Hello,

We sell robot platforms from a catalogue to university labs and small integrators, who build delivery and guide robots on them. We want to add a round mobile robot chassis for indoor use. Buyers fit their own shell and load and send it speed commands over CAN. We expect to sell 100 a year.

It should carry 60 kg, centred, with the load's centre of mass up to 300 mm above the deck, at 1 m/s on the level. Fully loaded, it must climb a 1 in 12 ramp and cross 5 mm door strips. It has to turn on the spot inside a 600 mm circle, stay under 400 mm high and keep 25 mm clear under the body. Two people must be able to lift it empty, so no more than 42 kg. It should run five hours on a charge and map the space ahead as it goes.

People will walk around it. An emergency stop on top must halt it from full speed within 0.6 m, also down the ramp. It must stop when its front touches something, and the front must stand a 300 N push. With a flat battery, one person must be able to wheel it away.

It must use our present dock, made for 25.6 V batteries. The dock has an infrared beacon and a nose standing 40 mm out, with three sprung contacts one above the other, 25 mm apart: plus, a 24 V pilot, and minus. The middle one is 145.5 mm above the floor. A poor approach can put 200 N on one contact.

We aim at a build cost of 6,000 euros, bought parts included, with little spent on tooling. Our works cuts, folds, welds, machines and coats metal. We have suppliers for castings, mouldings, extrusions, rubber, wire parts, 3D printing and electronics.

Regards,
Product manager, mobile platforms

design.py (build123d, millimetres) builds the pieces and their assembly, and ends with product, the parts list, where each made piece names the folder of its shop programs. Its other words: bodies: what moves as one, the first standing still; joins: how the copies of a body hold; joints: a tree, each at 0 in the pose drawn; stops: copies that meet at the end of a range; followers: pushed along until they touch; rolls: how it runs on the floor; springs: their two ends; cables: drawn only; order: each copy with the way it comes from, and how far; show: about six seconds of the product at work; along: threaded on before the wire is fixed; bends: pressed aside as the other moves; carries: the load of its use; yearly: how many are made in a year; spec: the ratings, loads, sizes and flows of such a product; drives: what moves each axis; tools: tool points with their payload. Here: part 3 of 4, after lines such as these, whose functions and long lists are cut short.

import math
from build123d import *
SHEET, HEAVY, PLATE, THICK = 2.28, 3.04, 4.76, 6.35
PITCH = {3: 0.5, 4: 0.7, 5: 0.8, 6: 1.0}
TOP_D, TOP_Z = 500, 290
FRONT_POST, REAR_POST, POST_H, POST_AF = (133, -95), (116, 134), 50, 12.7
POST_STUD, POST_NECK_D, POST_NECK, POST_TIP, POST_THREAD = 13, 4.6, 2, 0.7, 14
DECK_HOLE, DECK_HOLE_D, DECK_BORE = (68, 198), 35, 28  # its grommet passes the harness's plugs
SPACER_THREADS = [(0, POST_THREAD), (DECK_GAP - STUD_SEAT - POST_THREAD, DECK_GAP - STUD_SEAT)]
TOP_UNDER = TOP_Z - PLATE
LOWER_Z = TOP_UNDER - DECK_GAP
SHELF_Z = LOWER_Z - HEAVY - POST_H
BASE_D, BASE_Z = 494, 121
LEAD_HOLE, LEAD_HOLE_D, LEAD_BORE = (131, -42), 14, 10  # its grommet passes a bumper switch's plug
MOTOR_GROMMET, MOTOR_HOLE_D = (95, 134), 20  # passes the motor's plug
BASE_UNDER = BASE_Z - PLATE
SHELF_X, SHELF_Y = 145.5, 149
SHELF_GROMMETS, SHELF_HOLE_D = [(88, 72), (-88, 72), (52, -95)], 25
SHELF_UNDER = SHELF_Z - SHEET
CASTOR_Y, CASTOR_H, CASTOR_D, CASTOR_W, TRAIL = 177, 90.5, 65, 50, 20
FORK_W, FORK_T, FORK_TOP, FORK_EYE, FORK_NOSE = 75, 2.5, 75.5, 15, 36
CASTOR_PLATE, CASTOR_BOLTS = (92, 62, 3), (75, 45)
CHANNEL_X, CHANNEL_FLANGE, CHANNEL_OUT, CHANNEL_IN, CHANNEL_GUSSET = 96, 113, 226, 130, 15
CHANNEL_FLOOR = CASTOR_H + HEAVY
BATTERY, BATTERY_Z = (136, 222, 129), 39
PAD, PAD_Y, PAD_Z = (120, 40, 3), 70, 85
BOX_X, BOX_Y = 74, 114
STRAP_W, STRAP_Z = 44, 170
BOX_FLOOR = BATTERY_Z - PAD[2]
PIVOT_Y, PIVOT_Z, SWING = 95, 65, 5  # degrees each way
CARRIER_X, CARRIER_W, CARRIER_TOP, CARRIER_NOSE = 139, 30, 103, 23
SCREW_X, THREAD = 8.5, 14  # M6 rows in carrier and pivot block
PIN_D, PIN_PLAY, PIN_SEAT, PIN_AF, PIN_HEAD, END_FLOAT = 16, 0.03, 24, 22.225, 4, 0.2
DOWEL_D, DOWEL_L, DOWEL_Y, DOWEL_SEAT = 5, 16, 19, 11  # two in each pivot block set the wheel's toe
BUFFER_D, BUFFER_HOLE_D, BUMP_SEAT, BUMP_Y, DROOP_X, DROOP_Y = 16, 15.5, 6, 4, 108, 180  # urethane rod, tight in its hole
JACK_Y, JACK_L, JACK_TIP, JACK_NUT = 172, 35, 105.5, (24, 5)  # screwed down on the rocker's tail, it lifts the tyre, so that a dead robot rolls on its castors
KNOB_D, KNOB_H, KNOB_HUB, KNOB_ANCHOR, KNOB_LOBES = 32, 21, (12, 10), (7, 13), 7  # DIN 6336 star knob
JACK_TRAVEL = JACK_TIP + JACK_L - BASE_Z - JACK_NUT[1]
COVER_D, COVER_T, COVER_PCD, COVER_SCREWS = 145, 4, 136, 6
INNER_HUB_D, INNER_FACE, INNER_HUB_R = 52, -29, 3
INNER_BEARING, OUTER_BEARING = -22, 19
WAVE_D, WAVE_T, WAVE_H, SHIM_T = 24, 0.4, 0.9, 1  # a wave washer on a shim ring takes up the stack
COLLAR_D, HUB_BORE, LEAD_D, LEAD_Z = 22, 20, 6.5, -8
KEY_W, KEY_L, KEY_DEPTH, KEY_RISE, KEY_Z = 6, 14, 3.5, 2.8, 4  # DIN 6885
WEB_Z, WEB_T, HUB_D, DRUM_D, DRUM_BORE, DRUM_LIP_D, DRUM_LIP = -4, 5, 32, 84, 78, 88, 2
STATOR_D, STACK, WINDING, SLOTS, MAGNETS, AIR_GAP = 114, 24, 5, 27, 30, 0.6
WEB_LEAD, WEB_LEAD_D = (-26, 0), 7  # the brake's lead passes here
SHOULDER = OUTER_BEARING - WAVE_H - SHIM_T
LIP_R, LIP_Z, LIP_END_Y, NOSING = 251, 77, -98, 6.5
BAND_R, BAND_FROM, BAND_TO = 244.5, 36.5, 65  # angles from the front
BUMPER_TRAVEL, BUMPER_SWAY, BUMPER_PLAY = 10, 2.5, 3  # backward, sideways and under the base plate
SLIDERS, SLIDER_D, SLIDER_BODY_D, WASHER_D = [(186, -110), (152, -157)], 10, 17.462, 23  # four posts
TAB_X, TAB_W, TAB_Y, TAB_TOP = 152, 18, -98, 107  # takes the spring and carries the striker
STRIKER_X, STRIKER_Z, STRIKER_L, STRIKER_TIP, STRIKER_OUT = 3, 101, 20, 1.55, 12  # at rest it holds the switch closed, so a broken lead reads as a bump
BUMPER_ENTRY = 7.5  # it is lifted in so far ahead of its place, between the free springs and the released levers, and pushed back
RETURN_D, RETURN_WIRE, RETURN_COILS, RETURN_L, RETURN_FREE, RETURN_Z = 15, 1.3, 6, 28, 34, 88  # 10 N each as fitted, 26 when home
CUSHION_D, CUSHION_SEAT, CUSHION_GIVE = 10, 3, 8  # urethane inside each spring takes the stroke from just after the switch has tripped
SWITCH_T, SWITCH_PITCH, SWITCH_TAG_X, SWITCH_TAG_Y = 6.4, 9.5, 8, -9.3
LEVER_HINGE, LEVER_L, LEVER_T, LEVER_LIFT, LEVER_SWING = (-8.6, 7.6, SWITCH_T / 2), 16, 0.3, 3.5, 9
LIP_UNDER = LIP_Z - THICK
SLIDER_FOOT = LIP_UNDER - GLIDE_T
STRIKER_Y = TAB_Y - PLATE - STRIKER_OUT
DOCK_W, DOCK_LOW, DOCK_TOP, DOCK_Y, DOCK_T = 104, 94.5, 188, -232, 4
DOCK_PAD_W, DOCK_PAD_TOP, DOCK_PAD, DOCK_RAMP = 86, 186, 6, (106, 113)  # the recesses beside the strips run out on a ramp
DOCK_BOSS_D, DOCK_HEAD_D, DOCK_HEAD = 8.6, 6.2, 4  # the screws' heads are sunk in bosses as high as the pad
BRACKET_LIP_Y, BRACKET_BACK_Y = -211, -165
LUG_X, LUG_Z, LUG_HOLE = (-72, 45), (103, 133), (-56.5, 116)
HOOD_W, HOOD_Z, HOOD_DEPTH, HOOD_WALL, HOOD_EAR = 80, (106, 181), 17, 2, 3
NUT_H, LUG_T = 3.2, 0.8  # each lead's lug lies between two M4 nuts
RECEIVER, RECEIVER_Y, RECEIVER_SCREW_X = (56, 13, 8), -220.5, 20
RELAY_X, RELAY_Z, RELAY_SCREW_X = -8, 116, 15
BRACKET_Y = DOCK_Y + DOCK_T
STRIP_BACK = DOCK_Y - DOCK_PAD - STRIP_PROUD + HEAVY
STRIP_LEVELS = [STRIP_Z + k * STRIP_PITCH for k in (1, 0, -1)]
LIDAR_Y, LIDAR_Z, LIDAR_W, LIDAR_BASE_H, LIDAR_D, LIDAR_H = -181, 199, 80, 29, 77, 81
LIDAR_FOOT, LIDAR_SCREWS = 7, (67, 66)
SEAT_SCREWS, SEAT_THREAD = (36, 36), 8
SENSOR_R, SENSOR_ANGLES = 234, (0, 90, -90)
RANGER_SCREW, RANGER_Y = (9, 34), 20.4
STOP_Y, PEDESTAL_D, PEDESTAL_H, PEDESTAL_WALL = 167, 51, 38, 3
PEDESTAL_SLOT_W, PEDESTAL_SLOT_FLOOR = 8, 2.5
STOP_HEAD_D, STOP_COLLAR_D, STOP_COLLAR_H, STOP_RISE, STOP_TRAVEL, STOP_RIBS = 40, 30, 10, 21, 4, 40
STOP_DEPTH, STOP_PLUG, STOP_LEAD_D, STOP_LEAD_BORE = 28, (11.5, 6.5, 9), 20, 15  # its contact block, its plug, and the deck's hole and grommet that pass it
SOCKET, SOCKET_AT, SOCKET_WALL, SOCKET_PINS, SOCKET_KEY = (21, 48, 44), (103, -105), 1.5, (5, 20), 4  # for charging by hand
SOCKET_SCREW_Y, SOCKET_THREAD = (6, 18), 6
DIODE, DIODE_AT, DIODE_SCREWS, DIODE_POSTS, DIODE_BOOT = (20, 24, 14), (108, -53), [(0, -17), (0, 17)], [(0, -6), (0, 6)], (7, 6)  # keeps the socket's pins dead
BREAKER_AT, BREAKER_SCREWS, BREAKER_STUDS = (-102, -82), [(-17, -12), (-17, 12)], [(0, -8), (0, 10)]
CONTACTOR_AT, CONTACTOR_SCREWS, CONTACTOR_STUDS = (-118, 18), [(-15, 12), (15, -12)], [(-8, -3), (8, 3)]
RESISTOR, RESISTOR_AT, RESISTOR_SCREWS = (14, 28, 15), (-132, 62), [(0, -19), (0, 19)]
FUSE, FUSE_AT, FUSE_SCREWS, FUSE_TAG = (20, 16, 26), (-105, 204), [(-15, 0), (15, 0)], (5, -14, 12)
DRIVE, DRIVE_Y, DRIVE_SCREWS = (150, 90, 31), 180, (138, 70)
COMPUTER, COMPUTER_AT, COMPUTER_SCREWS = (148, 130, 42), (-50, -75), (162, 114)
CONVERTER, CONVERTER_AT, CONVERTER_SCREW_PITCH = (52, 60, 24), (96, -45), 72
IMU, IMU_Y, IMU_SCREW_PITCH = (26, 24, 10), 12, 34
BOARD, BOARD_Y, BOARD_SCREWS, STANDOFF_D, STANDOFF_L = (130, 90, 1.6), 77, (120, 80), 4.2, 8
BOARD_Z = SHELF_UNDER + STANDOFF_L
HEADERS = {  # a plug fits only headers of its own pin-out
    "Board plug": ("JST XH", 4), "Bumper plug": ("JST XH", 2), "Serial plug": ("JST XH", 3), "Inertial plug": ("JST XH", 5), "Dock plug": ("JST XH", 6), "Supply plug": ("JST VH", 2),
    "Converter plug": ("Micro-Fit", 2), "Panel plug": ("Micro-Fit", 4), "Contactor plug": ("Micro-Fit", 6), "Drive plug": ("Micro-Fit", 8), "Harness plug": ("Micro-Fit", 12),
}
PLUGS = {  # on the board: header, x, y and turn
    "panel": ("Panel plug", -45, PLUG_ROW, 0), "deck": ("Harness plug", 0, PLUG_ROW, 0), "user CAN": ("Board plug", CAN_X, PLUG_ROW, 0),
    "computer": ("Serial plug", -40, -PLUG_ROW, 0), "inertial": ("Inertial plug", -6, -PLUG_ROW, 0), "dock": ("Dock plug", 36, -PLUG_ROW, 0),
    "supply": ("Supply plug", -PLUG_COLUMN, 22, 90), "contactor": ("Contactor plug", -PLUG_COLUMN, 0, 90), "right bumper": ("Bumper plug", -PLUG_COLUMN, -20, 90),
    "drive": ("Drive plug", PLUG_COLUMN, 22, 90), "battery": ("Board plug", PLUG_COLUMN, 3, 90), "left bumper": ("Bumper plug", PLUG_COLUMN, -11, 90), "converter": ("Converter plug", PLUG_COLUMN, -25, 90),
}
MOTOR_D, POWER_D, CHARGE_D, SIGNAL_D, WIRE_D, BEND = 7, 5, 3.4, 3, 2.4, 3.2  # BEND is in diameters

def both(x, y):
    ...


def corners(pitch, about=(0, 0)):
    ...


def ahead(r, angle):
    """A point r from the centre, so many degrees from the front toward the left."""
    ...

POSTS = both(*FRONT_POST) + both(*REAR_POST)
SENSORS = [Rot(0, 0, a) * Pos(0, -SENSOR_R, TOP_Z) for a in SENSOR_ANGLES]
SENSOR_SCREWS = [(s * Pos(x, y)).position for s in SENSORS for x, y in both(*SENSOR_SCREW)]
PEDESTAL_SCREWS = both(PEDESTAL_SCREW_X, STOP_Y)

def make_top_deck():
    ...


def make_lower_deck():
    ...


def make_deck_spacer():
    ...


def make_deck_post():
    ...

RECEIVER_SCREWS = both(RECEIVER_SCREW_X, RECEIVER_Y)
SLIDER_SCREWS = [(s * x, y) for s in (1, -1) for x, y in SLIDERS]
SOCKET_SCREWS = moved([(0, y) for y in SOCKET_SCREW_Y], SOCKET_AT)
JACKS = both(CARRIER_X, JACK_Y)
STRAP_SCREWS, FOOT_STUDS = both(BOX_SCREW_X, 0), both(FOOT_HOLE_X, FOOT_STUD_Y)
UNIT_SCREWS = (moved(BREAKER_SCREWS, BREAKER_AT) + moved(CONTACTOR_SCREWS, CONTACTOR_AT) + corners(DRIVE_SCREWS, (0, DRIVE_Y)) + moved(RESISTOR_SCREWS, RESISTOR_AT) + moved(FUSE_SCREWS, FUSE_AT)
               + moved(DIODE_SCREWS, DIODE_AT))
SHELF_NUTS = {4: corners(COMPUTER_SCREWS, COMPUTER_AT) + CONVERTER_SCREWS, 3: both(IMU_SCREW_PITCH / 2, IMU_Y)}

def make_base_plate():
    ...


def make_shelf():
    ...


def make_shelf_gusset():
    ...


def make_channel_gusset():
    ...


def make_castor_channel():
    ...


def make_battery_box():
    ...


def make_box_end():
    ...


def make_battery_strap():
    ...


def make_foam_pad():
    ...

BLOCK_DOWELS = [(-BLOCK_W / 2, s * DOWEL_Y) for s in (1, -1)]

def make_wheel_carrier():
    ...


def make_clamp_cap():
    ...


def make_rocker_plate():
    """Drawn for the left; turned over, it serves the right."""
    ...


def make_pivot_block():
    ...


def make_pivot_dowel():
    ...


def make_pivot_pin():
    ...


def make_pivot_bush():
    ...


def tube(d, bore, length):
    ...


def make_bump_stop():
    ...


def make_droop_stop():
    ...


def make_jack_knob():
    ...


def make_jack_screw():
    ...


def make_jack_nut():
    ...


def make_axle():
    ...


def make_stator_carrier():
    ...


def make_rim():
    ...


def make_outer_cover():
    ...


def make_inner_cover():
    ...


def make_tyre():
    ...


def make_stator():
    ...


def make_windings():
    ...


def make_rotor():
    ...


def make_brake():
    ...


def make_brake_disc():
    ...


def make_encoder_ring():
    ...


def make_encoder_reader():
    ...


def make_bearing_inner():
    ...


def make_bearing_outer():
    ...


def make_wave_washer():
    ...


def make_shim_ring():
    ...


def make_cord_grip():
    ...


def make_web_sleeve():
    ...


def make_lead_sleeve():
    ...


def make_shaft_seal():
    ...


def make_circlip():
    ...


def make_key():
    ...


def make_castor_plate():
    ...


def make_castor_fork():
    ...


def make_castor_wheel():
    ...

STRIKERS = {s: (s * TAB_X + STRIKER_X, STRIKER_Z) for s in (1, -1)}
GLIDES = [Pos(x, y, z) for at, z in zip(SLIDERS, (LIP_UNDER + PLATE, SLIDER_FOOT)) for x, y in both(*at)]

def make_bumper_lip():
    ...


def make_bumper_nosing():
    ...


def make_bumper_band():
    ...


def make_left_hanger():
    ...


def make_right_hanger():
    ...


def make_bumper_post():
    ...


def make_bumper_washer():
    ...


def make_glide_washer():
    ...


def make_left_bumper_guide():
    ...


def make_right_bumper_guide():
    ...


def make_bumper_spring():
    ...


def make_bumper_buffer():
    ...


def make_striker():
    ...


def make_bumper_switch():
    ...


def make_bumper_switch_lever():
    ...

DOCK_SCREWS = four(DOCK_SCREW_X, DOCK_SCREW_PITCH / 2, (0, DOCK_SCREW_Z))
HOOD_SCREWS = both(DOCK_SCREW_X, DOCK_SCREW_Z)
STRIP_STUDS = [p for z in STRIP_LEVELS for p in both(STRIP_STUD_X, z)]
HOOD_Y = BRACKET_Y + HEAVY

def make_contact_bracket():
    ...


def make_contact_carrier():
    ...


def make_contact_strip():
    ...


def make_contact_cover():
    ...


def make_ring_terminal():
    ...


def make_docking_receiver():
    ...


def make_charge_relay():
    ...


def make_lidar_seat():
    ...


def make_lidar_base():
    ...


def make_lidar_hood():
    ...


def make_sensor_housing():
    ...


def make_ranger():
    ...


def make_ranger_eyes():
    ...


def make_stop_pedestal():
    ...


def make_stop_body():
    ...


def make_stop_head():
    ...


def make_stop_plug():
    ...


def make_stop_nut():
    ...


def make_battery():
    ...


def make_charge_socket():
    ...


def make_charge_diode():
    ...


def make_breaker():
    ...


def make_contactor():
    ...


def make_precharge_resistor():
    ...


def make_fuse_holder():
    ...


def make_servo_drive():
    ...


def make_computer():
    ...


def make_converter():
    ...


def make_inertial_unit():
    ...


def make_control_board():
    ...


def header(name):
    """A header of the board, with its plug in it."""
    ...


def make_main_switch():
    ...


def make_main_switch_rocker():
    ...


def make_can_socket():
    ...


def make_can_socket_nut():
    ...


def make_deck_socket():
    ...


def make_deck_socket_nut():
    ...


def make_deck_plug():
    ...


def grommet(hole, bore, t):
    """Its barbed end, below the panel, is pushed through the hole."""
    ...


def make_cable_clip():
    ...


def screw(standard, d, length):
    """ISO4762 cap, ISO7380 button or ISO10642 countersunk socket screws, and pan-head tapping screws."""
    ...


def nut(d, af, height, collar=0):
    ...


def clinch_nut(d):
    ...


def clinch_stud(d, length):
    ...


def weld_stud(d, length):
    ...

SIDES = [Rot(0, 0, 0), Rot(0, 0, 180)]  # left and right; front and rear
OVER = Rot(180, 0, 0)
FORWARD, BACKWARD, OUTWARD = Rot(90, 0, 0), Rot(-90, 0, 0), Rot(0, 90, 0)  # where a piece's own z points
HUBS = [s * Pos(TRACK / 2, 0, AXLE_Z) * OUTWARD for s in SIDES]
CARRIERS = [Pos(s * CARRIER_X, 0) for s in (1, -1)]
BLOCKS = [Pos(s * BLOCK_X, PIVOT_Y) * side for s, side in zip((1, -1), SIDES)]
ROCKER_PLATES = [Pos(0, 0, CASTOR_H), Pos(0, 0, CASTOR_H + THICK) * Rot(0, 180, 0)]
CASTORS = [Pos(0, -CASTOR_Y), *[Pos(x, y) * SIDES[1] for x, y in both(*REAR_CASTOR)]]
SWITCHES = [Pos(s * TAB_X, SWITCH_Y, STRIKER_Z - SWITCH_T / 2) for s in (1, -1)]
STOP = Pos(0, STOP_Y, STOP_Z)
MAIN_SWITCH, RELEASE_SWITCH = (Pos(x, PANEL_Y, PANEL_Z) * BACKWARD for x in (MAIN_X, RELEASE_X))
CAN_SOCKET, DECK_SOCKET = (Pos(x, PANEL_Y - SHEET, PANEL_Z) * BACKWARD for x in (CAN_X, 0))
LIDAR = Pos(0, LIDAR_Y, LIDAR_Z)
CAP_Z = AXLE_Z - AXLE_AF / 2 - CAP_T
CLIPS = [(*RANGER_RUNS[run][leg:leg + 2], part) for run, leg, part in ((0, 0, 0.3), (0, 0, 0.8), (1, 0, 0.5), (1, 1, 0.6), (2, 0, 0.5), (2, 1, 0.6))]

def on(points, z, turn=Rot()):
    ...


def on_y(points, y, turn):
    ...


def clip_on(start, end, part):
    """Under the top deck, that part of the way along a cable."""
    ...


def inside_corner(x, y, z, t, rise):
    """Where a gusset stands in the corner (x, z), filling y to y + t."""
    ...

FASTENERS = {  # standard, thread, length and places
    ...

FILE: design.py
    "Rear castor screw": ("ISO7380", 6, 18, [c * p for c in CASTORS[1:] for p in on(corners(CASTOR_BOLTS), CASTOR_H + THICK)]),
    "Slider screw": ("ISO4762", 6, 55, on(SLIDER_SCREWS, SLIDER_FOOT - HEAVY, OVER)),
    "Switch screw": ("TAPPING", 2.2, 13, [s * p for s in SWITCHES for p in on(both(SWITCH_PITCH / 2, 0), 0, OVER)]),
    "Dock screw": ("ISO7380", 3, 10, on_y(DOCK_SCREWS, DOCK_Y - DOCK_PAD + DOCK_HEAD, FORWARD)),
    "Hood screw": ("ISO7380", 3, 6, on_y(HOOD_SCREWS, HOOD_Y + HOOD_EAR, BACKWARD)),
    "Receiver screw": ("ISO7380", 3, 12, on(RECEIVER_SCREWS, CHANNEL_FLOOR + RECEIVER[2])),
    "Relay screw": ("ISO7380", 4, 12, on_y([(RELAY_SCREW_X, RELAY_Z)], BRACKET_BACK_Y + HEAVY + 2.5, BACKWARD)),
    "Socket screw": ("ISO7380", 4, 10, on(SOCKET_SCREWS, BASE_UNDER, OVER)),
    "Unit screw": ("ISO4762", 4, 8, on(UNIT_SCREWS, BASE_Z + 3.5)),
    "Shelf unit screw": ("ISO7380", 4, 8, on(SHELF_NUTS[4], SHELF_Z + 2.5)),
    "Board screw": ("ISO7380", 3, 6, on(corners(BOARD_SCREWS, (0, BOARD_Y)), BOARD_Z + BOARD[2])),
    "Inertial screw": ("ISO7380", 3, 8, on(SHELF_NUTS[3], SHELF_Z + 3)),
    "Seat screw": ("ISO7380", 4, 8, on(corners(SEAT_SCREWS, (0, LIDAR_Y)), SHELF_UNDER, OVER)),
    "Lidar screw": ("ISO4762", 3, 12, on(corners(LIDAR_SCREWS, (0, LIDAR_Y)), LIDAR_Z + LIDAR_FOOT)),
    "Post screw": ("ISO4762", 6, 12, on(POSTS, SHELF_UNDER, OVER)),
    "Housing screw": ("TAPPING", 2.9, 13, on([(p.X, p.Y) for p in SENSOR_SCREWS], TOP_UNDER, OVER)),
    "Ranger screw": ("TAPPING", 2.2, 6.5, [s * p for s in SENSORS for p in on_y(both(*RANGER_SCREW), RANGER_Y, FORWARD)]),
    "Pedestal screw": ("ISO7380", 3, 6, on(PEDESTAL_SCREWS, TOP_Z + PEDESTAL_SLOT_FLOOR)),
}


def copies(piece, places):
    return [place * piece for place in places]


def screws(name):
    *size, places = FASTENERS[name]
    return copies(screw(*size), places)


def plugs(name):
    return copies(header(name), [Pos(x, BOARD_Y + y, BOARD_Z + BOARD[2]) * Rot(0, 0, turn) for kind, x, y, turn in PLUGS.values() if kind == name])


if __name__ == "__main__":
    assembly = Compound(children=[
        Pos(0, 0, BASE_UNDER) * make_base_plate(),  # Base plate-1
        make_battery_box(),  # Battery box-1
        *copies(make_box_end(), [s * Pos(0, -BOX_Y) * FORWARD for s in SIDES]),  # Box end
        *copies(make_foam_pad(), [*on([(0, -PAD_Y), (0, PAD_Y)], BOX_FLOOR), *[s * Pos(0, BOX_Y, PAD_Z) * FORWARD for s in SIDES], *[s * Rot(0, 0, 90) * Pos(0, BOX_X - HEAVY, PAD_Z) * FORWARD for s in SIDES], Pos(0, 0, STRAP_Z - PAD[2])]),  # Foam pad
        Pos(0, 0, BATTERY_Z) * make_battery(),  # Battery-1
        make_battery_strap(),  # Battery strap-1
        *copies(make_pivot_block(), BLOCKS),  # Pivot block
        *copies(make_pivot_dowel(), [b * p for b in BLOCKS for p in on(BLOCK_DOWELS, BASE_UNDER - DOWEL_SEAT)]),  # Pivot dowel
        *copies(make_pivot_pin(), [b * Pos(-PIN_SEAT, 0, PIVOT_Z) * OUTWARD for b in BLOCKS]),  # Pivot pin
        *copies(make_wheel_carrier(), CARRIERS),  # Wheel carrier
        *copies(make_pivot_bush(), [c * Pos(s * CARRIER_W / 2, PIVOT_Y, PIVOT_Z) * Rot(0, s * 90, 0) for c in CARRIERS for s in (1, -1)]),  # Pivot bush
        *copies(make_bump_stop(), [c * Pos(0, BUMP_Y, CARRIER_TOP - BUMP_SEAT) for c in CARRIERS]),  # Bump stop
        *copies(make_droop_stop(), on(both(DROOP_X, DROOP_Y), CASTOR_H)),  # Droop stop
        *copies(make_jack_knob(), on(JACKS, JACK_TIP + JACK_L)),  # Jack knob
        *copies(make_jack_screw(), on(JACKS, JACK_TIP + JACK_L)),  # Jack screw
        *copies(make_jack_nut(), on(JACKS, BASE_Z)),  # Jack nut
        *copies(make_rocker_plate(), ROCKER_PLATES),  # Rocker plate
        *copies(make_clamp_cap(), [c * Pos(0, 0, CAP_Z) for c in CARRIERS]),  # Clamp cap
        *copies(make_axle(), HUBS),  # Axle
        *copies(make_key(), [h * Pos(HUB_BORE / 2 - KEY_DEPTH, 0, KEY_Z) * OUTWARD for h in HUBS]),  # Key
        *copies(make_stator_carrier(), HUBS),  # Stator carrier
        *copies(make_circlip(), [h * Pos(0, 0, STACK / 2) for h in HUBS]),  # Circlip
        *copies(make_shim_ring(), [h * Pos(0, 0, SHOULDER) for h in HUBS]),  # Shim ring
        *copies(make_wave_washer(), [h * Pos(0, 0, SHOULDER + SHIM_T) for h in HUBS]),  # Wave washer
        *copies(make_cord_grip(), HUBS),  # Cord grip
        *copies(make_lead_sleeve(), HUBS),  # Lead sleeve
        *copies(make_web_sleeve(), [h * Pos(*WEB_LEAD, WEB_Z) for h in HUBS]),  # Web sleeve
        *copies(make_stator(), HUBS),  # Stator
        *copies(make_windings(), HUBS),  # Windings
        *copies(make_rotor(), HUBS),  # Rotor
        *copies(make_brake(), HUBS),  # Brake
        *copies(make_brake_disc(), HUBS),  # Brake disc
        *copies(make_encoder_reader(), HUBS),  # Encoder reader
        *copies(make_encoder_ring(), HUBS),  # Encoder ring
        *copies(make_bearing_inner(), [h * Pos(0, 0, z) for h in HUBS for z in (INNER_BEARING, OUTER_BEARING)]),  # Bearing inner ring
        *copies(make_bearing_outer(), [h * Pos(0, 0, z) for h in HUBS for z in (INNER_BEARING, OUTER_BEARING)]),  # Bearing outer ring
        *copies(make_shaft_seal(), [h * Pos(0, 0, INNER_FACE) for h in HUBS]),  # Shaft seal
        *copies(make_rim(), HUBS),  # Rim
        *copies(make_inner_cover(), HUBS),  # Inner cover
        *copies(make_outer_cover(), HUBS),  # Outer cover
        *copies(make_tyre(), HUBS),  # Tyre
        make_castor_channel(),  # Castor channel-1
        *copies(make_channel_gusset(), [inside_corner(x, y, CHANNEL_FLOOR, HEAVY, 1) for y in (-CHANNEL_OUT, -CHANNEL_IN - HEAVY) for x in (CHANNEL_X - HEAVY, HEAVY - CHANNEL_X)]),  # Channel gusset

        *copies(make_castor_plate(), CASTORS),  # Castor plate
        *copies(make_castor_fork(), CASTORS),  # Castor fork
        *copies(make_castor_wheel(), CASTORS),  # Castor wheel
        *copies(nut(6, 10, 5.2, 1.8), [c * p for c in CASTORS for p in on(corners(CASTOR_BOLTS), CASTOR_H - CASTOR_PLATE[2], OVER)]),  # Castor nut
        Pos(0, 0, LIP_UNDER) * make_bumper_lip(),  # Bumper lip-1
        Pos(0, 0, LIP_UNDER) * make_bumper_nosing(),  # Bumper nosing-1
        *copies(make_bumper_band(), [Pos(0, 0, LIP_Z) * Rot(0, 0, a - 90) for a in (BAND_FROM, -BAND_TO)]),  # Bumper band
        make_left_hanger(),  # Left hanger-1
        make_right_hanger(),  # Right hanger-1
        *copies(make_bumper_post(), on(SLIDER_SCREWS, SLIDER_FOOT)),  # Bumper post
        *copies(make_bumper_washer(), on(SLIDER_SCREWS, SLIDER_FOOT - HEAVY)),  # Bumper washer
        *copies(make_glide_washer(), GLIDES),  # Glide washer
        make_left_bumper_guide(),  # Left bumper guide-1
        make_right_bumper_guide(),  # Right bumper guide-1
        *copies(make_bumper_spring(), on_y(both(TAB_X, RETURN_Z), TAB_Y, BACKWARD)),  # Bumper spring
        *copies(make_bumper_buffer(), on_y(both(TAB_X, RETURN_Z), TAB_Y + RETURN_L + CUSHION_SEAT, FORWARD)),  # Bumper buffer
        *copies(make_bumper_switch(), SWITCHES),  # Bumper switch
        *copies(make_bumper_switch_lever(), SWITCHES),  # Bumper switch lever
        *copies(make_striker(), on_y(STRIKERS.values(), STRIKER_Y + STRIKER_L, BACKWARD)),  # Striker
        *copies(nut(4, 7, 2), on_y(STRIKERS.values(), TAB_Y, BACKWARD)),  # Striker nut
        make_contact_bracket(),  # Contact bracket-1
        make_contact_carrier(),  # Contact carrier-1
        make_contact_cover(),  # Contact cover-1
        *copies(make_contact_strip(), on_y([(0, z) for z in STRIP_LEVELS], STRIP_BACK, FORWARD)),  # Contact strip
        *copies(weld_stud(4, 16), on_y(STRIP_STUDS, STRIP_BACK, BACKWARD)),  # Strip stud
        *copies(make_ring_terminal(), on_y(STRIP_STUDS[::2], BRACKET_Y + NUT_H, BACKWARD * Rot(0, 0, 180))),  # Ring terminal
        *copies(nut(4, 7, NUT_H), on_y(STRIP_STUDS, BRACKET_Y, BACKWARD) + on_y(STRIP_STUDS[::2], BRACKET_Y + NUT_H + LUG_T, BACKWARD)),  # Strip nut
        Pos(0, RECEIVER_Y, CHANNEL_FLOOR) * make_docking_receiver(),  # Docking receiver-1
        Pos(RELAY_X, BRACKET_BACK_Y + HEAVY, RELAY_Z) * make_charge_relay(),  # Charge relay-1
        Pos(RELAY_SCREW_X, BRACKET_BACK_Y, RELAY_Z) * FORWARD * nut(4, 7, NUT_H, 1.8),  # Relay nut-1
        Pos(LUG_HOLE[0], BRACKET_BACK_Y, LUG_HOLE[1]) * BACKWARD * grommet(12, 8, HEAVY),  # Bracket grommet-1
        Pos(*SOCKET_AT, BASE_Z) * make_charge_socket(),  # Charge socket-1
        Pos(*DIODE_AT, BASE_Z) * make_charge_diode(),  # Charge diode-1
        Pos(*BREAKER_AT, BASE_Z) * make_breaker(),  # Breaker-1
        Pos(*CONTACTOR_AT, BASE_Z) * make_contactor(),  # Contactor-1
        Pos(*RESISTOR_AT, BASE_Z) * make_precharge_resistor(),  # Precharge resistor-1
        Pos(*FUSE_AT, BASE_Z) * make_fuse_holder(),  # Fuse holder-1
        Pos(0, DRIVE_Y, BASE_Z) * make_servo_drive(),  # Servo drive-1
        *copies(grommet(MOTOR_HOLE_D, MOTOR_D, PLATE), on(both(*MOTOR_GROMMET), BASE_UNDER)),  # Base grommet
        *copies(grommet(LEAD_HOLE_D, LEAD_BORE, PLATE), on(both(*LEAD_HOLE), BASE_UNDER)),  # Lead grommet
        make_shelf(),  # Shelf-1
        *copies(make_shelf_gusset(), [inside_corner(x, y, SHELF_UNDER, SHEET, -1) for y in (-SHELF_Y, SHELF_Y - SHEET) for x in (SHELF_X - SHEET, SHEET - SHELF_X)]),  # Shelf gusset
        *copies(grommet(SHELF_HOLE_D, 19, SHEET), on(SHELF_GROMMETS, SHELF_UNDER)),  # Shelf grommet
        *copies(clinch_stud(5, 15), on(FOOT_STUDS, BASE_Z + SHEET, OVER)),  # Shelf stud
        *copies(nut(5, 8, 4.7, 1.5), on(FOOT_STUDS, BASE_UNDER, OVER)),  # Shelf nut
        *copies(clinch_nut(4), on(SHELF_NUTS[4], SHELF_UNDER, OVER)),  # Unit clinch nut
        *copies(clinch_nut(3), on(SHELF_NUTS[3], SHELF_UNDER, OVER)),  # Inertial clinch nut
        Pos(*COMPUTER_AT, SHELF_Z) * make_computer(),  # Computer-1
        Pos(*CONVERTER_AT, SHELF_Z) * make_converter(),  # Converter-1
        Pos(0, IMU_Y, SHELF_Z) * make_inertial_unit(),  # Inertial unit-1
        *copies(tube(STANDOFF_D, 3, STANDOFF_L), on(corners(BOARD_SCREWS, (0, BOARD_Y)), SHELF_UNDER)),  # Standoff
        Pos(0, BOARD_Y, BOARD_Z) * make_control_board(),  # Control board-1
        *plugs("Board plug"),  # Board plug
        *plugs("Bumper plug"),  # Bumper plug
        *plugs("Serial plug"),  # Serial plug
        *plugs("Inertial plug"),  # Inertial plug
        *plugs("Dock plug"),  # Dock plug
        *plugs("Supply plug"),  # Supply plug
        *plugs("Converter plug"),  # Converter plug
        *plugs("Panel plug"),  # Panel plug
        *plugs("Contactor plug"),  # Contactor plug
        *plugs("Drive plug"),  # Drive plug
        *plugs("Harness plug"),  # Harness plug
        MAIN_SWITCH * make_main_switch(),  # Main switch-1
        MAIN_SWITCH * make_main_switch_rocker(),  # Main switch rocker-1
        RELEASE_SWITCH * make_main_switch(),  # Release switch-1
        RELEASE_SWITCH * make_main_switch_rocker(),  # Release switch rocker-1
        DECK_SOCKET * make_deck_socket(),  # Deck socket-1
        DECK_SOCKET * Pos(0, 0, SHEET) * make_deck_socket_nut(),  # Deck socket nut-1
        DECK_SOCKET * Pos(0, 0, 1) * make_deck_plug(),  # Deck plug-1
        CAN_SOCKET * make_can_socket(),  # CAN socket-1
        CAN_SOCKET * Pos(0, 0, SHEET) * make_can_socket_nut(),  # CAN socket nut-1
        make_lidar_seat(),  # Lidar seat-1
        LIDAR * make_lidar_base(),  # Lidar base-1
        LIDAR * make_lidar_hood(),  # Lidar hood-1
        *copies(make_deck_post(), on(POSTS, SHELF_Z)),  # Deck post
        Pos(0, 0, LOWER_Z - HEAVY) * make_lower_deck(),  # Lower deck-1
        Pos(*DECK_HOLE, LOWER_Z - HEAVY) * grommet(DECK_HOLE_D, DECK_BORE, HEAVY),  # Deck grommet-1
        *copies(make_deck_spacer(), on(POSTS, LOWER_Z)),  # Deck spacer
        *copies(weld_stud(6, 12), on(POSTS, TOP_UNDER, OVER)),  # Deck stud
        Pos(0, 0, TOP_UNDER) * make_top_deck(),  # Top deck-1
        Pos(0, STOP_Y, TOP_UNDER) * grommet(STOP_LEAD_D, STOP_LEAD_BORE, PLATE),  # Stop grommet-1
        *copies(make_cable_clip(), [clip_on(*clip) for clip in CLIPS]),  # Cable clip
        *copies(make_sensor_housing(), SENSORS),  # Sensor housing
        *copies(make_ranger(), SENSORS),  # Ranger
        *copies(make_ranger_eyes(), SENSORS),  # Ranger eyes
        Pos(0, STOP_Y, TOP_Z) * make_stop_pedestal(),  # Stop pedestal-1
        STOP * make_stop_body(),  # Stop body-1
        STOP * make_stop_head(),  # Stop head-1
        STOP * Pos(0, 0, -PEDESTAL_WALL - 6) * make_stop_nut(),  # Stop nut-1
        STOP * Pos(0, 0, -STOP_DEPTH) * make_stop_plug(),  # Stop plug-1
        *screws("Cover screw"),  # Cover screw
        *screws("Brake screw"),  # Brake screw
        *screws("Reader screw"),  # Reader screw
        *screws("Cap screw"),  # Cap screw
        *screws("Rocker screw"),  # Rocker screw
        *screws("Pin screw"),  # Pin screw
        *screws("Pivot screw"),  # Pivot screw
        *screws("Guide screw"),  # Guide screw
        *screws("Box screw"),  # Box screw
        *screws("Channel screw"),  # Channel screw
        *screws("Strap screw"),  # Strap screw
        *screws("Foot screw"),  # Foot screw
        *screws("Bracket screw"),  # Bracket screw
        *screws("Castor screw"),  # Castor screw
        *screws("Rear castor screw"),  # Rear castor screw
        *screws("Slider screw"),  # Slider screw
        *screws("Switch screw"),  # Switch screw
        *screws("Dock screw"),  # Dock screw
        *screws("Hood screw"),  # Hood screw
        *screws("Receiver screw"),  # Receiver screw
        *screws("Relay screw"),  # Relay screw
        *screws("Socket screw"),  # Socket screw
        *screws("Unit screw"),  # Unit screw
        *screws("Shelf unit screw"),  # Shelf unit screw
        *screws("Board screw"),  # Board screw
        *screws("Inertial screw"),  # Inertial screw
        *screws("Seat screw"),  # Seat screw
        *screws("Lidar screw"),  # Lidar screw
        *screws("Post screw"),  # Post screw
        *screws("Housing screw"),  # Housing screw
        *screws("Ranger screw"),  # Ranger screw
        *screws("Pedestal screw"),  # Pedestal screw
    ])


# ---------------------------------------------------------------- product

BLACK, NYLON, ANODISED = "#262626 paint", "#2b2b2b plastic", "#2a2a2a anodised aluminium"
STEEL, S355, ALUMINIUM, SHEET_ALUMINIUM = "mild steel S235", "structural steel S355", "aluminium 6061-T6", "aluminium 5052-H32"
MOTOR = "frameless outer-rotor hub motor kit 128 x 24, 24 V 200 W, 5 N m, 12 N m peak, Hall sensors and thermistor"
BRAKE = "thin spring-applied brake 8 N m, 24 V 12 W, 76 x 23"
ENCODER = "magnetic encoder ring and reader 51, bore 43, 16384 steps"
CASTOR = "low-built swivel castor, top plate 92 x 62, 65 x 50 polyurethane, 150 kg"
SCANNER = "2D lidar 80 x 80 x 81, 25 m, 12 V 5 W, Ethernet"
RANGER = "ultrasonic and infrared ranging module 35 x 37, 5 V"
STOP_BUTTON = "emergency stop button 22 mm, 40 mm head, low build, twist release, 2 NC, with a keyed 4-way plug"
MICROSWITCH = "lever microswitch 20 x 10 x 6.4 with a 16 mm lever, 5 A, solder tags"
ROCKER = "round rocker switch, hole 20, on-off, 6 A 250 V"
RELEASE = "round rocker switch, hole 20, on-off, 6 A 250 V, red rocker"
KNOB = f"star knob {KNOB_D}, M6x{JACK_L} stud, DIN 6336"
GX = "GX16 panel socket with its nut, 4 pins, 5 A"
GX20 = "GX20 panel socket with its nut, 12 pins, 3 A"
PIN_AMPS = {"JST XH": 3, "JST VH": 10, "Micro-Fit": 5}


def made(name, material, finish, **more):
    return {name: {"folder": name.lower().replace(" ", "_"), "material": material, "finish": finish, **more}}


def bought(name, what, material, finish, grams, **more):
    return {name: {"bought": what, "material": material, "finish": finish, "grams": grams, **more}}


def thread(male, d, z, at=(0, 0), pitch=None):
    return {"male": male, "d": d, "pitch": pitch or PITCH[d], "from": [*at, z[0]], "to": [*at, z[1]]}


def some(name, *numbers):
    return [f"{name}-{k}" for k in numbers]


def every(name, count=None):
    return some(name, *range(1, (count or len(FASTENERS[name][3])) + 1))


def share(name, k, each):
    """The k-th run of so many copies."""
    return some(name, *range((k - 1) * each + 1, k * each + 1))


def point(place, *at):
    return [round(v, 3) for v in (place * Pos(*at)).position]


pieces = {
    **made("Base plate", S355, BLACK), **made("Battery box", STEEL, BLACK), **made("Box end", STEEL, BLACK), **made("Battery strap", STEEL, BLACK),
    **made("Foam pad", "foam", "black foam"), **made("Shelf", S355, BLACK), **made("Shelf gusset", STEEL, BLACK),
    **made("Castor channel", STEEL, BLACK), **made("Channel gusset", STEEL, BLACK),
    **made("Top deck", SHEET_ALUMINIUM, "#383838 paint"), **made("Lower deck", SHEET_ALUMINIUM, "#383838 paint"),
    **made("Deck spacer", "free-cutting steel 11SMnPb30", "blackened steel", threads=[thread(False, 6, z) for z in SPACER_THREADS]),
    **made("Deck post", "free-cutting steel 11SMnPb30", "blackened steel", threads=[thread(True, 6, (POST_H + POST_NECK, POST_H + POST_STUD)), thread(False, 6, (0, POST_THREAD))]),
    **made("Pivot block", ALUMINIUM, ANODISED), **made("Wheel carrier", ALUMINIUM, ANODISED), **made("Clamp cap", S355, "blackened steel"), **made("Rocker plate", S355, BLACK),
    **made("Pivot pin", "free-cutting steel 11SMnPb30", "blackened steel", threads=[thread(False, 6, (0, THREAD))]),
    **made("Bump stop", "TPU", "black plastic"), **made("Droop stop", "TPU", "black plastic"), **made("Bumper buffer", "TPU", "black plastic"),
    **made("Axle", "steel C45", "blackened steel"), **made("Stator carrier", ALUMINIUM, "aluminium"), **made("Rim", ALUMINIUM, ANODISED),
    **made("Inner cover", ALUMINIUM, ANODISED), **made("Outer cover", ALUMINIUM, ANODISED), **made("Tyre", "rubber NR", "black rubber"),
    **made("Bumper lip", S355, BLACK), **made("Bumper band", STEEL, BLACK), **made("Left hanger", STEEL, BLACK), **made("Right hanger", STEEL, BLACK),
    **made("Bumper post", "free-cutting steel 11SMnPb30", "blackened steel"), **made("Bumper washer", STEEL, "blackened steel"), **made("Glide washer", "acetal (POM)", "black plastic"),
    **made("Left bumper guide", "PA12", NYLON), **made("Right bumper guide", "PA12", NYLON), **made("Bumper spring", "stainless steel 304", "stainless steel"),
    **made("Contact bracket", S355, BLACK), **made("Contact carrier", "PA12", NYLON), **made("Contact cover", "PA12", NYLON), **made("Contact strip", "copper", "silver"),
    **made("Lidar seat", ALUMINIUM, ANODISED), **made("Sensor housing", "PA12", NYLON), **made("Stop pedestal", "PA12", NYLON), **made("Control board", "FR4", "green"),
    **bought("Stator", MOTOR, "laminated silicon steel", "steel", 600), **bought("Windings", MOTOR, "copper", "copper", 330), **bought("Rotor", MOTOR, "steel ring with neodymium magnets", "nickel", 460),
    **bought("Brake", BRAKE, STEEL, "zinc steel", 520), **bought("Brake disc", BRAKE, "friction lining on steel", "black", 25),
    **bought("Encoder reader", ENCODER, "pbt", "black plastic", 6), **bought("Encoder ring", ENCODER, STEEL, "blackened steel", 20),
    "Bearing inner ring": {"bought": "BEARING 6003"}, "Bearing outer ring": {"bought": "BEARING 6003"},
    **bought("Shaft seal", "rotary shaft seal 17 x 30 x 7, type A, nbr", "rubber", "black rubber", 7.4),
    **bought("Key", "parallel key DIN6885 A 6 x 6 x 14, steel C45", "steel C45", "steel", 3.6),
    **bought("Circlip", "shaft circlip DIN 471 20 x 1.2, groove 19 x 1.3", "spring steel", "blackened steel", 1.3, flexible=True),
    **bought("Wave washer", "wave spring washer 17 x 24 x 0.4, for 17 mm shaft, 120 N", "spring steel", "bright steel", 0.7, flexible=True),
    **bought("Shim ring", "shim ring 17 x 24 x 1, steel, DIN 988", "spring steel", "bright steel", 1.8),
    **bought("Pivot bush", "flanged plain bush 16 x 18 x 12, flange 24, plastic", "filled pa6 with solid lubricant", "dark grey plastic", 1.22),
    **bought("Jack knob", KNOB, "pa6", "black plastic", 9), **bought("Jack screw", KNOB, "steel", "zinc steel", 10.5, threads=[thread(True, 6, (0, -JACK_L))]),
    **bought("Jack nut", "flat knurled lock nut M6, 24 x 5", "steel", "blackened steel", 16, threads=[thread(False, 6, (0, JACK_NUT[1]))]),
    "Pivot dowel": {"bought": f"ISO2338 {DOWEL_D}x{DOWEL_L}"},
    **bought("Bumper nosing", "self-adhesive rubber D-strip 6.35 x 6.5, EPDM, 590 long", "rubber EPDM", "black rubber", 26),
    **bought("Castor plate", CASTOR, "steel", "blackened steel", 250), **bought("Castor fork", CASTOR, "steel", "blackened steel", 330), **bought("Castor wheel", CASTOR, "TPU", "black rubber", 190),
    **bought("Bumper switch", MICROSWITCH, "pbt", "black plastic", 1.6), **bought("Bumper switch lever", MICROSWITCH, "stainless steel 301", "stainless steel", 0.15),
    **bought("Battery", "lithium iron phosphate battery pack 25.6 V 27 Ah, with thermistor, protection and management board with CAN, and two charge plugs fused 10 A", "ABS", "#222222 plastic", 6500),
    **bought("Breaker", "thermal circuit breaker 30 A 48 V, push-pull, serves as isolator", "pbt", "black plastic", 70),
    **bought("Contactor", "sealed DC contactor 50 A, coil 24 V 3 W, with auxiliary contact", "pbt", "black plastic", 135),
    **bought("Precharge resistor", "wirewound resistor 22 ohm 25 W in an aluminium case", "aluminium", "black paint", 16),
    **bought("Fuse holder", "blade fuse holder with cover and 4 A fuse, 32 V", "pbt", "black plastic", 18),
    **bought("Servo drive", "two-channel hub motor servo drive 24 V, 15 A, 30 A peak a channel, CAN, enable and forward-limit inputs", "aluminium", "black paint", 420),
    **bought("Computer", "fanless industrial computer 12 V 25 W, Ethernet, RS-232 and Wi-Fi", "aluminium", BLACK, 950),
    **bought("Converter", "potted DC-DC converter 24 V to 12 V 5 A, fused", "aluminium", "black paint", 140),
    **bought("Inertial unit", "six-axis inertial sensor module 5 V, serial", "aluminium", "black paint", 20),
    **bought("Charge relay", "relay 24 V coil with diode, 30 A, with mounting tab and plug", "pbt", "black plastic", 45),
    **bought("Docking receiver", "infrared docking receiver module 5 V", "PC", "#0c0c0c plastic", 8),
    **bought("Charge socket", "two-pole charging socket 50 A", "PC", NYLON, 45, threads=[thread(False, 4, (0, SOCKET_THREAD), (0, y)) for y in SOCKET_SCREW_Y]),
    **bought("Charge diode", "potted ideal-diode module 60 V 15 A, with flange and screw terminals", "aluminium", "black paint", 25),
    **bought("Lidar base", SCANNER, "aluminium", BLACK, 280), **bought("Lidar hood", SCANNER, "PC", "#303030 plastic", 140),
    **bought("Ranger", RANGER, "FR4", "#1a1a1a plastic", 6), **bought("Ranger eyes", RANGER, "aluminium", "#505050 plastic", 3),
    **bought("Stop body", STOP_BUTTON, "pa6", "#e00000 plastic", 25, threads=[thread(True, 22, (-13, -0.5), pitch=1.5)]), **bought("Stop head", STOP_BUTTON, "pa6", "#f00000 plastic", 9),
    **bought("Stop nut", STOP_BUTTON, "pa6", "grey plastic", 2, threads=[thread(False, 22, (0, 6), pitch=1.5)]), **bought("Stop plug", STOP_BUTTON, "pa6", "black plastic", 0.8),
    **bought("Main switch", ROCKER, "pa6", "black plastic", 4.1), **bought("Main switch rocker", ROCKER, "pc", "black plastic", 1.6),
    **bought("Release switch", RELEASE, "pa6", "black plastic", 4.1), **bought("Release switch rocker", RELEASE, "pc", "red plastic", 1.6),
    **bought("Deck socket", GX20, "zinc alloy, nickel plated", "nickel", 19.5, threads=[thread(True, 20, (0, 13), pitch=1)]),
    **bought("Deck socket nut", GX20, "brass, nickel plated", "nickel", 2.4, threads=[thread(False, 20, (0, 2), pitch=1)]),
    **bought("Deck plug", "GX20 cable plug with its ring and cable clamp, 12 contacts, 3 A", "zinc alloy, nickel plated", "nickel", 42, threads=[thread(False, 20, (3.5, 12), pitch=1)]),
    **bought("CAN socket", GX, "zinc alloy, nickel plated", "nickel", 12, threads=[thread(True, 16, (0, 11.5), pitch=1)]),
    **bought("CAN socket nut", GX, "brass, nickel plated", "nickel", 1.4, threads=[thread(False, 16, (0, 2), pitch=1)]),
    **{name: {"bought": f"{series} keyed connector, {ways} ways, header with its plug, {PIN_AMPS[series]} A a pin", "material": "pa6", "finish": "white plastic", "grams": round(0.07 * PIN_AMPS[series] * ways, 1)}
       for name, (series, ways) in HEADERS.items()},
    **bought("Ring terminal", "insulated ring lug M4 for 2.5 mm2", "copper, tinned", "tin", 0.8),
    **bought("Bracket grommet", "rubber grommet for a 12 mm hole, 12 x 8, 3 mm panel", "rubber", "black rubber", 1, flexible=True),
    **bought("Base grommet", "split rubber grommet and cord grip for a 20 mm hole and a 7 mm cable, 5 mm panel", "rubber", "black rubber", 3.5, flexible=True),
    **bought("Lead grommet", "rubber grommet for a 14 mm hole, 14 x 10, 5 mm panel", "rubber", "black rubber", 1.1, flexible=True),
    **bought("Stop grommet", "rubber grommet for a 20 mm hole, 20 x 15, 5 mm panel", "rubber", "black rubber", 2, flexible=True),
    **bought("Shelf grommet", "rubber grommet for a 25 mm hole, 25 x 19, 2 mm panel", "rubber", "black rubber", 2.8, flexible=True),
    **bought("Deck grommet", "rubber grommet for a 35 mm hole, 35 x 28, 3 mm panel", "rubber", "black rubber", 4, flexible=True),
    **bought("Cord grip", "rubber cord grip bush for a 9 mm bore and a 7 mm cable", "rubber", "black rubber", 0.5, flexible=True),
    **bought("Lead sleeve", "silicone grommet sleeve for a 6.5 mm hole, 7.5 long", "silicone", "black rubber", 0.1, flexible=True),
    **bought("Web sleeve", "silicone grommet sleeve for a 7 mm hole, 5 long", "silicone", "black rubber", 0.1, flexible=True),
    **bought("Cable clip", "self-adhesive nylon cable clip 14 x 14 for a 3 mm cable", "pa6", "black plastic", 0.5),
    **bought("Deck stud", "weld stud M6 x 12, ISO 13918 PT, aluminium AlMg3", SHEET_ALUMINIUM, "aluminium", 0.9, threads=[thread(True, 6, (2, 12))]),
    **bought("Strip stud", "weld stud M4 x 16, ISO 13918 PT, brass CuZn37", "brass C260", "brass", 1.6, threads=[thread(True, 4, (2, 16))]),
    "Unit clinch nut": {"bought": "CLINCH M4"}, "Inertial clinch nut": {"bought": "CLINCH M3"}, "Standoff": {"bought": "STANDOFF M3x8"},
    "Shelf stud": {"bought": "STUD M5x15", "finish": "blackened steel"}, "Striker": {"bought": f"ISO4026 M4x{STRIKER_L}"}, "Striker nut": {"bought": "ISO4035 M4"}, "Strip nut": {"bought": "ISO4032 M4"},
    **{name: {"bought": f"ISO10511 M{d}", "finish": "blackened steel"} for name, d in (("Castor nut", 6), ("Shelf nut", 5), ("Relay nut", 4))},
    **{name: {"bought": f"{standard} {'' if standard == 'TAPPING' else 'M'}{d}x{length}", "finish": "blackened steel"} for name, (standard, d, length, _) in FASTENERS.items()},
}

HANDS, ENDS = {1: "left", 2: "right"}, {1: "front", 2: "rear left", 3: "rear right"}
SIGN = {1: 1, 2: -1}
ABOVE, BELOW, FRONT, REAR = [0, 0, 1], [0, 0, -1], [0, -1, 0], [0, 1, 0]

SHELF_INSERTS = every("Standoff", 4) + every("Unit clinch nut", len(SHELF_NUTS[4])) + every("Inertial clinch nut", len(SHELF_NUTS[3]))
BOARD_PLUGS = [copy for name in HEADERS for copy in every(name, sum(kind == name for kind, *_ in PLUGS.values()))]

bodies = {"frame": ["Base plate-1"]}
joins = [
    *[[end, "Battery box-1", "weld"] for end in every("Box end", 2)],
    *[[plate, "Castor channel-1", "weld"] for plate in every("Channel gusset", 4)],
    *[[pad, on_what, "glue"] for pad, on_what in zip(every("Foam pad", 7), [*["Battery box-1"] * 2, "Box end-2", "Box end-1", *["Battery box-1"] * 2, "Battery strap-1"])],
    *[[plate, "Shelf-1", "weld"] for plate in every("Shelf gusset", 4)],
    *[[insert, "Shelf-1", "press"] for insert in SHELF_INSERTS + every("Shelf stud", 2)],
    *[[plug, "Control board-1", "solder"] for plug in BOARD_PLUGS],
    *[[stud, "Top deck-1", "weld"] for stud in every("Deck stud", 4)],
    *[[stud, f"Contact strip-{k}", "weld"] for k in (1, 2, 3) for stud in share("Strip stud", k, 2)],
    *[[ring, "Base plate-1", "snap"] for ring in every("Base grommet", 2) + every("Lead grommet", 2)],
    *[[ring, "Shelf-1", "snap"] for ring in every("Shelf grommet", 3) + ["Main switch-1", "Release switch-1"]],
    *[[clip, "Top deck-1", "glue"] for clip in every("Cable clip", 6)],
    ["Stop grommet-1", "Top deck-1", "snap"], ["Bracket grommet-1", "Contact bracket-1", "snap"], ["Deck grommet-1", "Lower deck-1", "snap"],
    ["Bumper nosing-1", "Bumper lip-1", "glue"],
]
joints, stops, springs, bends, followers, drives = [], [], [], [], [], []

for k, hand in HANDS.items():
    s, hub, carrier, wheel, lever, jack = SIGN[k], HUBS[k - 1], f"{hand} carrier", f"{hand} wheel", f"{hand} lever", f"{hand} jack"
    one = lambda *names: [f"{name}-{k}" for name in names]
    bodies[carrier] = (one("Wheel carrier", "Rocker plate", "Bump stop", "Droop stop", "Clamp cap", "Axle", "Cord grip", "Lead sleeve", "Web sleeve", "Key", "Circlip", "Shim ring", "Wave washer")
                       + one("Stator carrier", "Stator", "Windings", "Brake", "Encoder reader") + share("Pivot bush", k, 2) + share("Bearing inner ring", k, 2)
                       + share("Cap screw", k, 4) + share("Brake screw", k, 3) + share("Reader screw", k, 2) + share("Rocker screw", k, 4)
                       + [f"Castor plate-{k + 1}"] + share("Rear castor screw", k, 4) + share("Castor nut", k + 1, 4))
    bodies[wheel] = one("Rim", "Tyre", "Rotor", "Inner cover", "Outer cover", "Shaft seal", "Encoder ring", "Brake disc") + share("Bearing outer ring", k, 2) + share("Cover screw", k, 2 * COVER_SCREWS)
    bodies[lever], bodies[jack] = one("Bumper switch lever"), one("Jack knob", "Jack screw")
    joins += [
        *[[piece, f"Wheel carrier-{k}", "press"] for piece in share("Pivot bush", k, 2) + one("Bump stop")], [*one("Droop stop", "Rocker plate"), "press"],
        [*one("Stator carrier", "Axle"), "press"], [*one("Circlip", "Axle"), "snap"], [*one("Stator", "Stator carrier"), "glue"], [*one("Rotor", "Rim"), "glue"], [*one("Tyre", "Rim"), "overmould"],
        *[[dowel, f"Pivot block-{k}", "press"] for dowel in share("Pivot dowel", k, 2)],
        [*one("Cord grip", "Axle"), "press"], [*one("Lead sleeve", "Axle"), "press"], [*one("Web sleeve", "Stator carrier"), "press"],
        [*one("Encoder ring", "Inner cover"), "glue"], [*one("Shaft seal", "Inner cover"), "press"],
        *[[ring, cover, "press"] for ring, cover in zip(share("Bearing outer ring", k, 2), one("Inner cover", "Outer cover"))],
        [f"Bumper band-{k}", "Bumper lip-1", "weld"], [f"{hand.title()} hanger-1", "Bumper lip-1", "weld"], [f"Bumper buffer-{k}", f"{hand.title()} bumper guide-1", "press"],
    ]
    joints += [
        {"name": f"{hand} suspension", "type": "hinge", "on": "frame", "moves": carrier, "at": [s * CARRIER_X, PIVOT_Y, PIVOT_Z], "axis": [-1, 0, 0], "range": [-SWING, SWING], "holds_by": "load"},
        {"name": wheel, "type": "hinge", "on": carrier, "moves": wheel, "at": point(hub, 0, 0, 0), "axis": [1, 0, 0]},
        {"name": jack, "type": "screw", "on": "frame", "moves": jack, "at": [*JACKS[k - 1], BASE_Z], "axis": BELOW, "pitch": PITCH[6], "range": [0, 360 * JACK_TRAVEL / PITCH[6]],
         "after": {f"{hand} suspension": SWING}, "holds_by": one("Jack screw", "Jack nut")},  # it pushes the rocker before it and lifts the tyre 10
    ]
    stops += [{"joint": f"{hand} suspension", "at": at, "between": [f"{stop}-{k}", "Base plate-1"]} for at, stop in ((SWING, "Bump stop"), (-SWING, "Droop stop"))]
    stops += [{"joint": jack, "at": 360 * JACK_TRAVEL / PITCH[6], "between": one("Jack knob", "Jack nut")}]
    bends += [[f"Bumper buffer-{k}", f"{hand.title()} hanger-1"]]
    springs += [{"copy": f"Bumper spring-{k}", "from": ["frame", [s * TAB_X, TAB_Y + RETURN_L, RETURN_Z]], "to": ["bumper", [s * TAB_X, TAB_Y, RETURN_Z]]}]
    drives += [{"joint": wheel, "by": one("Stator", "Rotor"), "rated": 5, "peak": 12, "speed": 700, "brake": True}]  # at full load a 5 degree slope asks 3.4 of the brake's 8 N m; down it, a stop from 1 m/s takes 0.44 m

for k, end in ENDS.items():
    bodies[f"{end} fork"], bodies[f"{end} castor"] = [f"Castor fork-{k}"], [f"Castor wheel-{k}"]
    joints += [
        {"name": f"{end} swivel", "type": "hinge", "on": f"{HANDS[k - 1]} carrier" if k > 1 else "frame", "moves": f"{end} fork", "at": point(CASTORS[k - 1], 0, 0, FORK_TOP), "axis": ABOVE},
        {"name": f"{end} castor", "type": "hinge", "on": f"{end} fork", "moves": f"{end} castor", "at": point(CASTORS[k - 1], 0, -TRAIL, CASTOR_D / 2), "axis": [1, 0, 0]},
    ]

bodies["bumper"] = ["Bumper lip-1", "Bumper nosing-1", "Left hanger-1", "Right hanger-1", *every("Bumper band", 2), *every("Striker", 2), *every("Striker nut", 2)]
bodies["stop head"], bodies["rocker"], bodies["release rocker"] = ["Stop head-1"], ["Main switch rocker-1"], ["Release switch rocker-1"]
joints += [
    {"name": "bumper", "type": "slide", "on": "frame", "moves": "bumper", "at": [*SLIDERS[0], LIP_UNDER + PLATE / 2], "axis": REAR, "range": [0, BUMPER_TRAVEL]},  # it also floats sideways
    *[{"name": f"{hand} lever", "type": "hinge", "on": "frame", "moves": f"{hand} lever", "at": point(SWITCHES[k - 1], *LEVER_HINGE), "axis": ABOVE, "range": [0, LEVER_SWING]} for k, hand in HANDS.items()],
    {"name": "stop", "type": "slide", "on": "frame", "moves": "stop head", "at": point(STOP, 0, 0, STOP_COLLAR_H), "axis": BELOW, "range": [0, STOP_TRAVEL], "holds_by": ["Stop head-1", "Stop body-1"]},  # its head also twists to let go
    {"name": "main switch", "type": "hinge", "on": "frame", "moves": "rocker", "at": point(MAIN_SWITCH, 0, 0, 0), "axis": [-1, 0, 0], "range": [0, 20], "holds_by": ["Main switch rocker-1", "Main switch-1"]},
    {"name": "brake release", "type": "hinge", "on": "frame", "moves": "release rocker", "at": point(RELEASE_SWITCH, 0, 0, 0), "axis": [-1, 0, 0], "range": [0, 20], "holds_by": ["Release switch rocker-1", "Release switch-1"]},
]
stops += [{"joint": "bumper", "at": at, "between": ["Left hanger-1", "Bumper post-1"]} for at in (0, BUMPER_TRAVEL)]
followers += [{"joint": f"{hand} lever", "between": [f"Bumper switch lever-{k}", f"Striker-{k}"], "toward": 1} for k, hand in HANDS.items()]


# ---------------------------------------------------------------- order of assembly

def put(what, way=None, travel=25):
    return {"put": [what] if isinstance(what, str) else what, **({"from": way, "travel": travel} if way else {})}


def group(name, *steps):
    return {"group": name, "steps": list(steps)}


def castor_steps(k, bolts):
    way = 1 if k == 1 else -1
    return [put([f"Castor {part}-{k}" for part in ("plate", "fork", "wheel")], BELOW), *[put(share("Castor nut", k, 4)[n::2], [s * way, 0, 0]) for n, s in enumerate((1, -1))], put(bolts, ABOVE)]


def wheel_steps(k):
    hand, out, inward = HANDS[k], [SIGN[k], 0, 0], [-SIGN[k], 0, 0]
    one = lambda *names: [f"{name}-{k}" for name in names]
    two = lambda name: share(name, k, 2)
    inner, outer = ([f"Bearing inner ring-{n}", f"Bearing outer ring-{n}"] for n in (2 * k - 1, 2 * k))
    return [
        group(f"{hand} tail", put(one("Rocker plate")), *castor_steps(k + 1, share("Rear castor screw", k, 4))),
        group(f"{hand} block", put(one("Pivot block")), put(two("Pivot dowel"), ABOVE, 15)),
        group(f"{hand} rocker", put(one("Wheel carrier")), put(two("Pivot bush")[0], [1, 0, 0], 15), put(two("Pivot bush")[1], [-1, 0, 0], 15), put(one("Bump stop"), ABOVE),
              put(f"@{hand} tail", ABOVE, 100), put(share("Rocker screw", k, 4), ABOVE), put(one("Droop stop"), ABOVE),
              put(f"@{hand} block", inward), put(one("Pivot pin"), out, 60), put(one("Pin screw"), inward)),
        put(f"@{hand} rocker", BELOW, 120), put(share("Pivot screw", k, 4), ABOVE), put(one("Jack nut"), ABOVE), put(one("Jack knob", "Jack screw"), ABOVE),
        group(f"{hand} inner cover", put(one("Inner cover")), put(inner, out), put(one("Encoder ring"), out)),
        group(f"{hand} outer cover", put(one("Outer cover")), put(outer, inward)),
        group(f"{hand} rim", put(one("Rim")), put(one("Tyre"), out, 45), put(one("Rotor"), out, 45)),  # the tyre is vulcanised on before the magnets go in
        group(f"{hand} motor", put(one("Axle")), put(one("Lead sleeve"), ABOVE), put(one("Cord grip"), inward), put(one("Key"), BELOW),
              put(one("Stator carrier"), out, 40), put(one("Circlip"), out, 20), put(one("Web sleeve"), out), put(one("Stator", "Windings"), out, 50),
              put(one("Encoder reader"), inward, 70), put(two("Reader screw"), inward), put(one("Brake", "Brake disc"), out, 35), put(share("Brake screw", k, 3), out),
              put(f"@{hand} inner cover", inward, 65), put(one("Shaft seal"), inward, 50), put(f"@{hand} rim", out, 55), put(share("Cover screw", 2 * k - 1, COVER_SCREWS), inward),
              put(one("Shim ring"), out), put(one("Wave washer"), out), put(f"@{hand} outer cover", out), put(share("Cover screw", 2 * k, COVER_SCREWS), out)),
        put(f"@{hand} motor", BELOW, 150), put(one("Clamp cap"), BELOW, 60), put(share("Cap screw", k, 4), BELOW),
    ]


def guide_steps(k):
    hand = HANDS[k]
    return [
        group(f"{hand} guide", put(f"{hand.title()} bumper guide-1"), put(f"Bumper buffer-{k}", FRONT), put([f"Bumper switch-{k}", f"Bumper switch lever-{k}"], BELOW), put(share("Switch screw", k, 2), BELOW)),
        put(f"@{hand} guide", BELOW, 120), put(share("Guide screw", k, 2), BELOW, 15), put(f"Bumper spring-{k}", FRONT, 30),
    ]


def sensor_steps(k):
    facing = [round(v) for v in ahead(1, SENSOR_ANGLES[k - 1])] + [0]
    return [
        group(f"sensor {k}", put(f"Sensor housing-{k}"), put([f"Ranger-{k}", f"Ranger eyes-{k}"], facing, 35), put(share("Ranger screw", k, 2), facing, 30)),
        put(f"@sensor {k}", ABOVE), put(share("Housing screw", k, 2), BELOW),
    ]

order = [
    put("Base plate-1"), put(every("Base grommet", 2) + every("Lead grommet", 2), ABOVE, 10),
    group("battery box", put("Battery box-1"), put("Box end-1", FRONT), put("Box end-2", REAR),
          put(some("Foam pad", 1, 2), ABOVE, 140), put("Foam pad-3", FRONT), put("Foam pad-4", REAR), put("Foam pad-5", [1, 0, 0]), put("Foam pad-6", [-1, 0, 0])),
    put("@battery box", ABOVE, 100), put(every("Box screw"), ABOVE),
    *[group(f"strip {k}", put(f"Contact strip-{k}"), put(share("Strip stud", k, 2), REAR)) for k in (1, 2, 3)],
    group("strips", put("Contact carrier-1"), *[put(f"@strip {k}", FRONT) for k in (1, 2, 3)], put(every("Strip nut", 6), REAR), put(every("Ring terminal", 3), REAR), put(share("Strip nut", 3, 3), REAR)),
    group("dock", put("Contact bracket-1"), put("Bracket grommet-1", REAR, 10), put("@strips", FRONT), put(every("Dock screw"), FRONT),
          put("Contact cover-1", REAR, 20), put(every("Hood screw"), REAR, 15), put("Charge relay-1", REAR), put("Relay screw-1", REAR), put("Relay nut-1", FRONT, 10)),
    group("bridge", put("Castor channel-1"), put(every("Channel gusset", 4), ABOVE, 30), put("Docking receiver-1", ABOVE), put(every("Receiver screw"), ABOVE), put("@dock", ABOVE),
          *castor_steps(1, every("Bracket screw") + every("Castor screw"))),
    put("@bridge", BELOW, 170), put(every("Channel screw"), BELOW),
    *guide_steps(1), *guide_steps(2),
    group("bumper", put("Bumper lip-1"), put(every("Bumper band", 2), ABOVE), put(["Left hanger-1", "Right hanger-1"], REAR, 60), put("Bumper nosing-1", FRONT, 30),
          put(some("Glide washer", 1, 2), ABOVE, 10), put(every("Bumper post", 4), ABOVE, 10)),
    {"put": ["@bumper"], "path": [[0, -BUMPER_ENTRY, 0], [0, 0, -120]]}, put(some("Glide washer", 3, 4), BELOW), put(every("Bumper washer", 4), BELOW), put(every("Slider screw"), BELOW, 60),
    put(every("Striker", 2), REAR, 55), *[{"put": [f"Striker nut-{k}"], "path": [[0, 6, 0], [25 * s, 0, 0]]} for k, s in SIGN.items()],  # the strikers come up to the levers last, from behind
    *wheel_steps(1), *wheel_steps(2),
    put(["Breaker-1", "Contactor-1", "Precharge resistor-1", "Fuse holder-1", "Servo drive-1", "Charge socket-1", "Charge diode-1"], ABOVE, 80), put(every("Unit screw"), ABOVE), put(every("Socket screw"), BELOW),
    put("Battery-1", ABOVE, 150), group("strap", put("Battery strap-1"), put("Foam pad-7", BELOW)), put("@strap", ABOVE, 60), put(every("Strap screw"), ABOVE),
    group("board", put("Control board-1"), put(BOARD_PLUGS, ABOVE)),
    group("shelf", put("Shelf-1"), put(every("Shelf gusset", 4), BELOW, 75), put(SHELF_INSERTS, BELOW), put(every("Shelf stud", 2), ABOVE, 20), put(every("Shelf grommet", 3), ABOVE, 10),
          put("Deck socket-1", FRONT, 15), put("Deck socket nut-1", REAR, 15), put("CAN socket-1", FRONT, 15), put("CAN socket nut-1", REAR, 15),
          put(["Main switch-1", "Main switch rocker-1"], REAR), put(["Release switch-1", "Release switch rocker-1"], REAR),
          put("Lidar seat-1", ABOVE), put(every("Seat screw"), BELOW), put(["Lidar base-1", "Lidar hood-1"], ABOVE), put(every("Lidar screw"), ABOVE, 80),
          put(["Computer-1", "Converter-1", "Inertial unit-1"], ABOVE, 50), put(every("Shelf unit screw"), ABOVE, 50), put("@board", ABOVE, 50), put(every("Board screw") + every("Inertial screw"), ABOVE)),
    put("@shelf", ABOVE, 80), put(every("Shelf nut", 2), BELOW, 50), put(every("Foot screw"), ABOVE),  # the base's leads are plugged in now, with the board open from above
    group("stop", put("Stop pedestal-1"), put(["Stop body-1", "Stop head-1"], ABOVE, 35), put("Stop nut-1", BELOW, 40)),
    group("lower deck", put("Lower deck-1"), put("Deck grommet-1", ABOVE, 10)),
    group("upper module", put("Top deck-1"), put(every("Deck stud", 4), BELOW), put("Stop grommet-1", ABOVE, 10), put(every("Cable clip", 6), BELOW), *sensor_steps(1), *sensor_steps(2), *sensor_steps(3), put("@stop", ABOVE), put(every("Pedestal screw"), ABOVE),
          put("Stop plug-1", BELOW, 20), put(every("Deck spacer", 4), BELOW), put("@lower deck", BELOW), put(every("Deck post", 4), BELOW)),  # the ready-made harness's big plug passes the lower deck's grommet
    put("@upper module", ABOVE, 100), put(every("Post screw"), BELOW, 140), put("Deck plug-1", REAR),
]
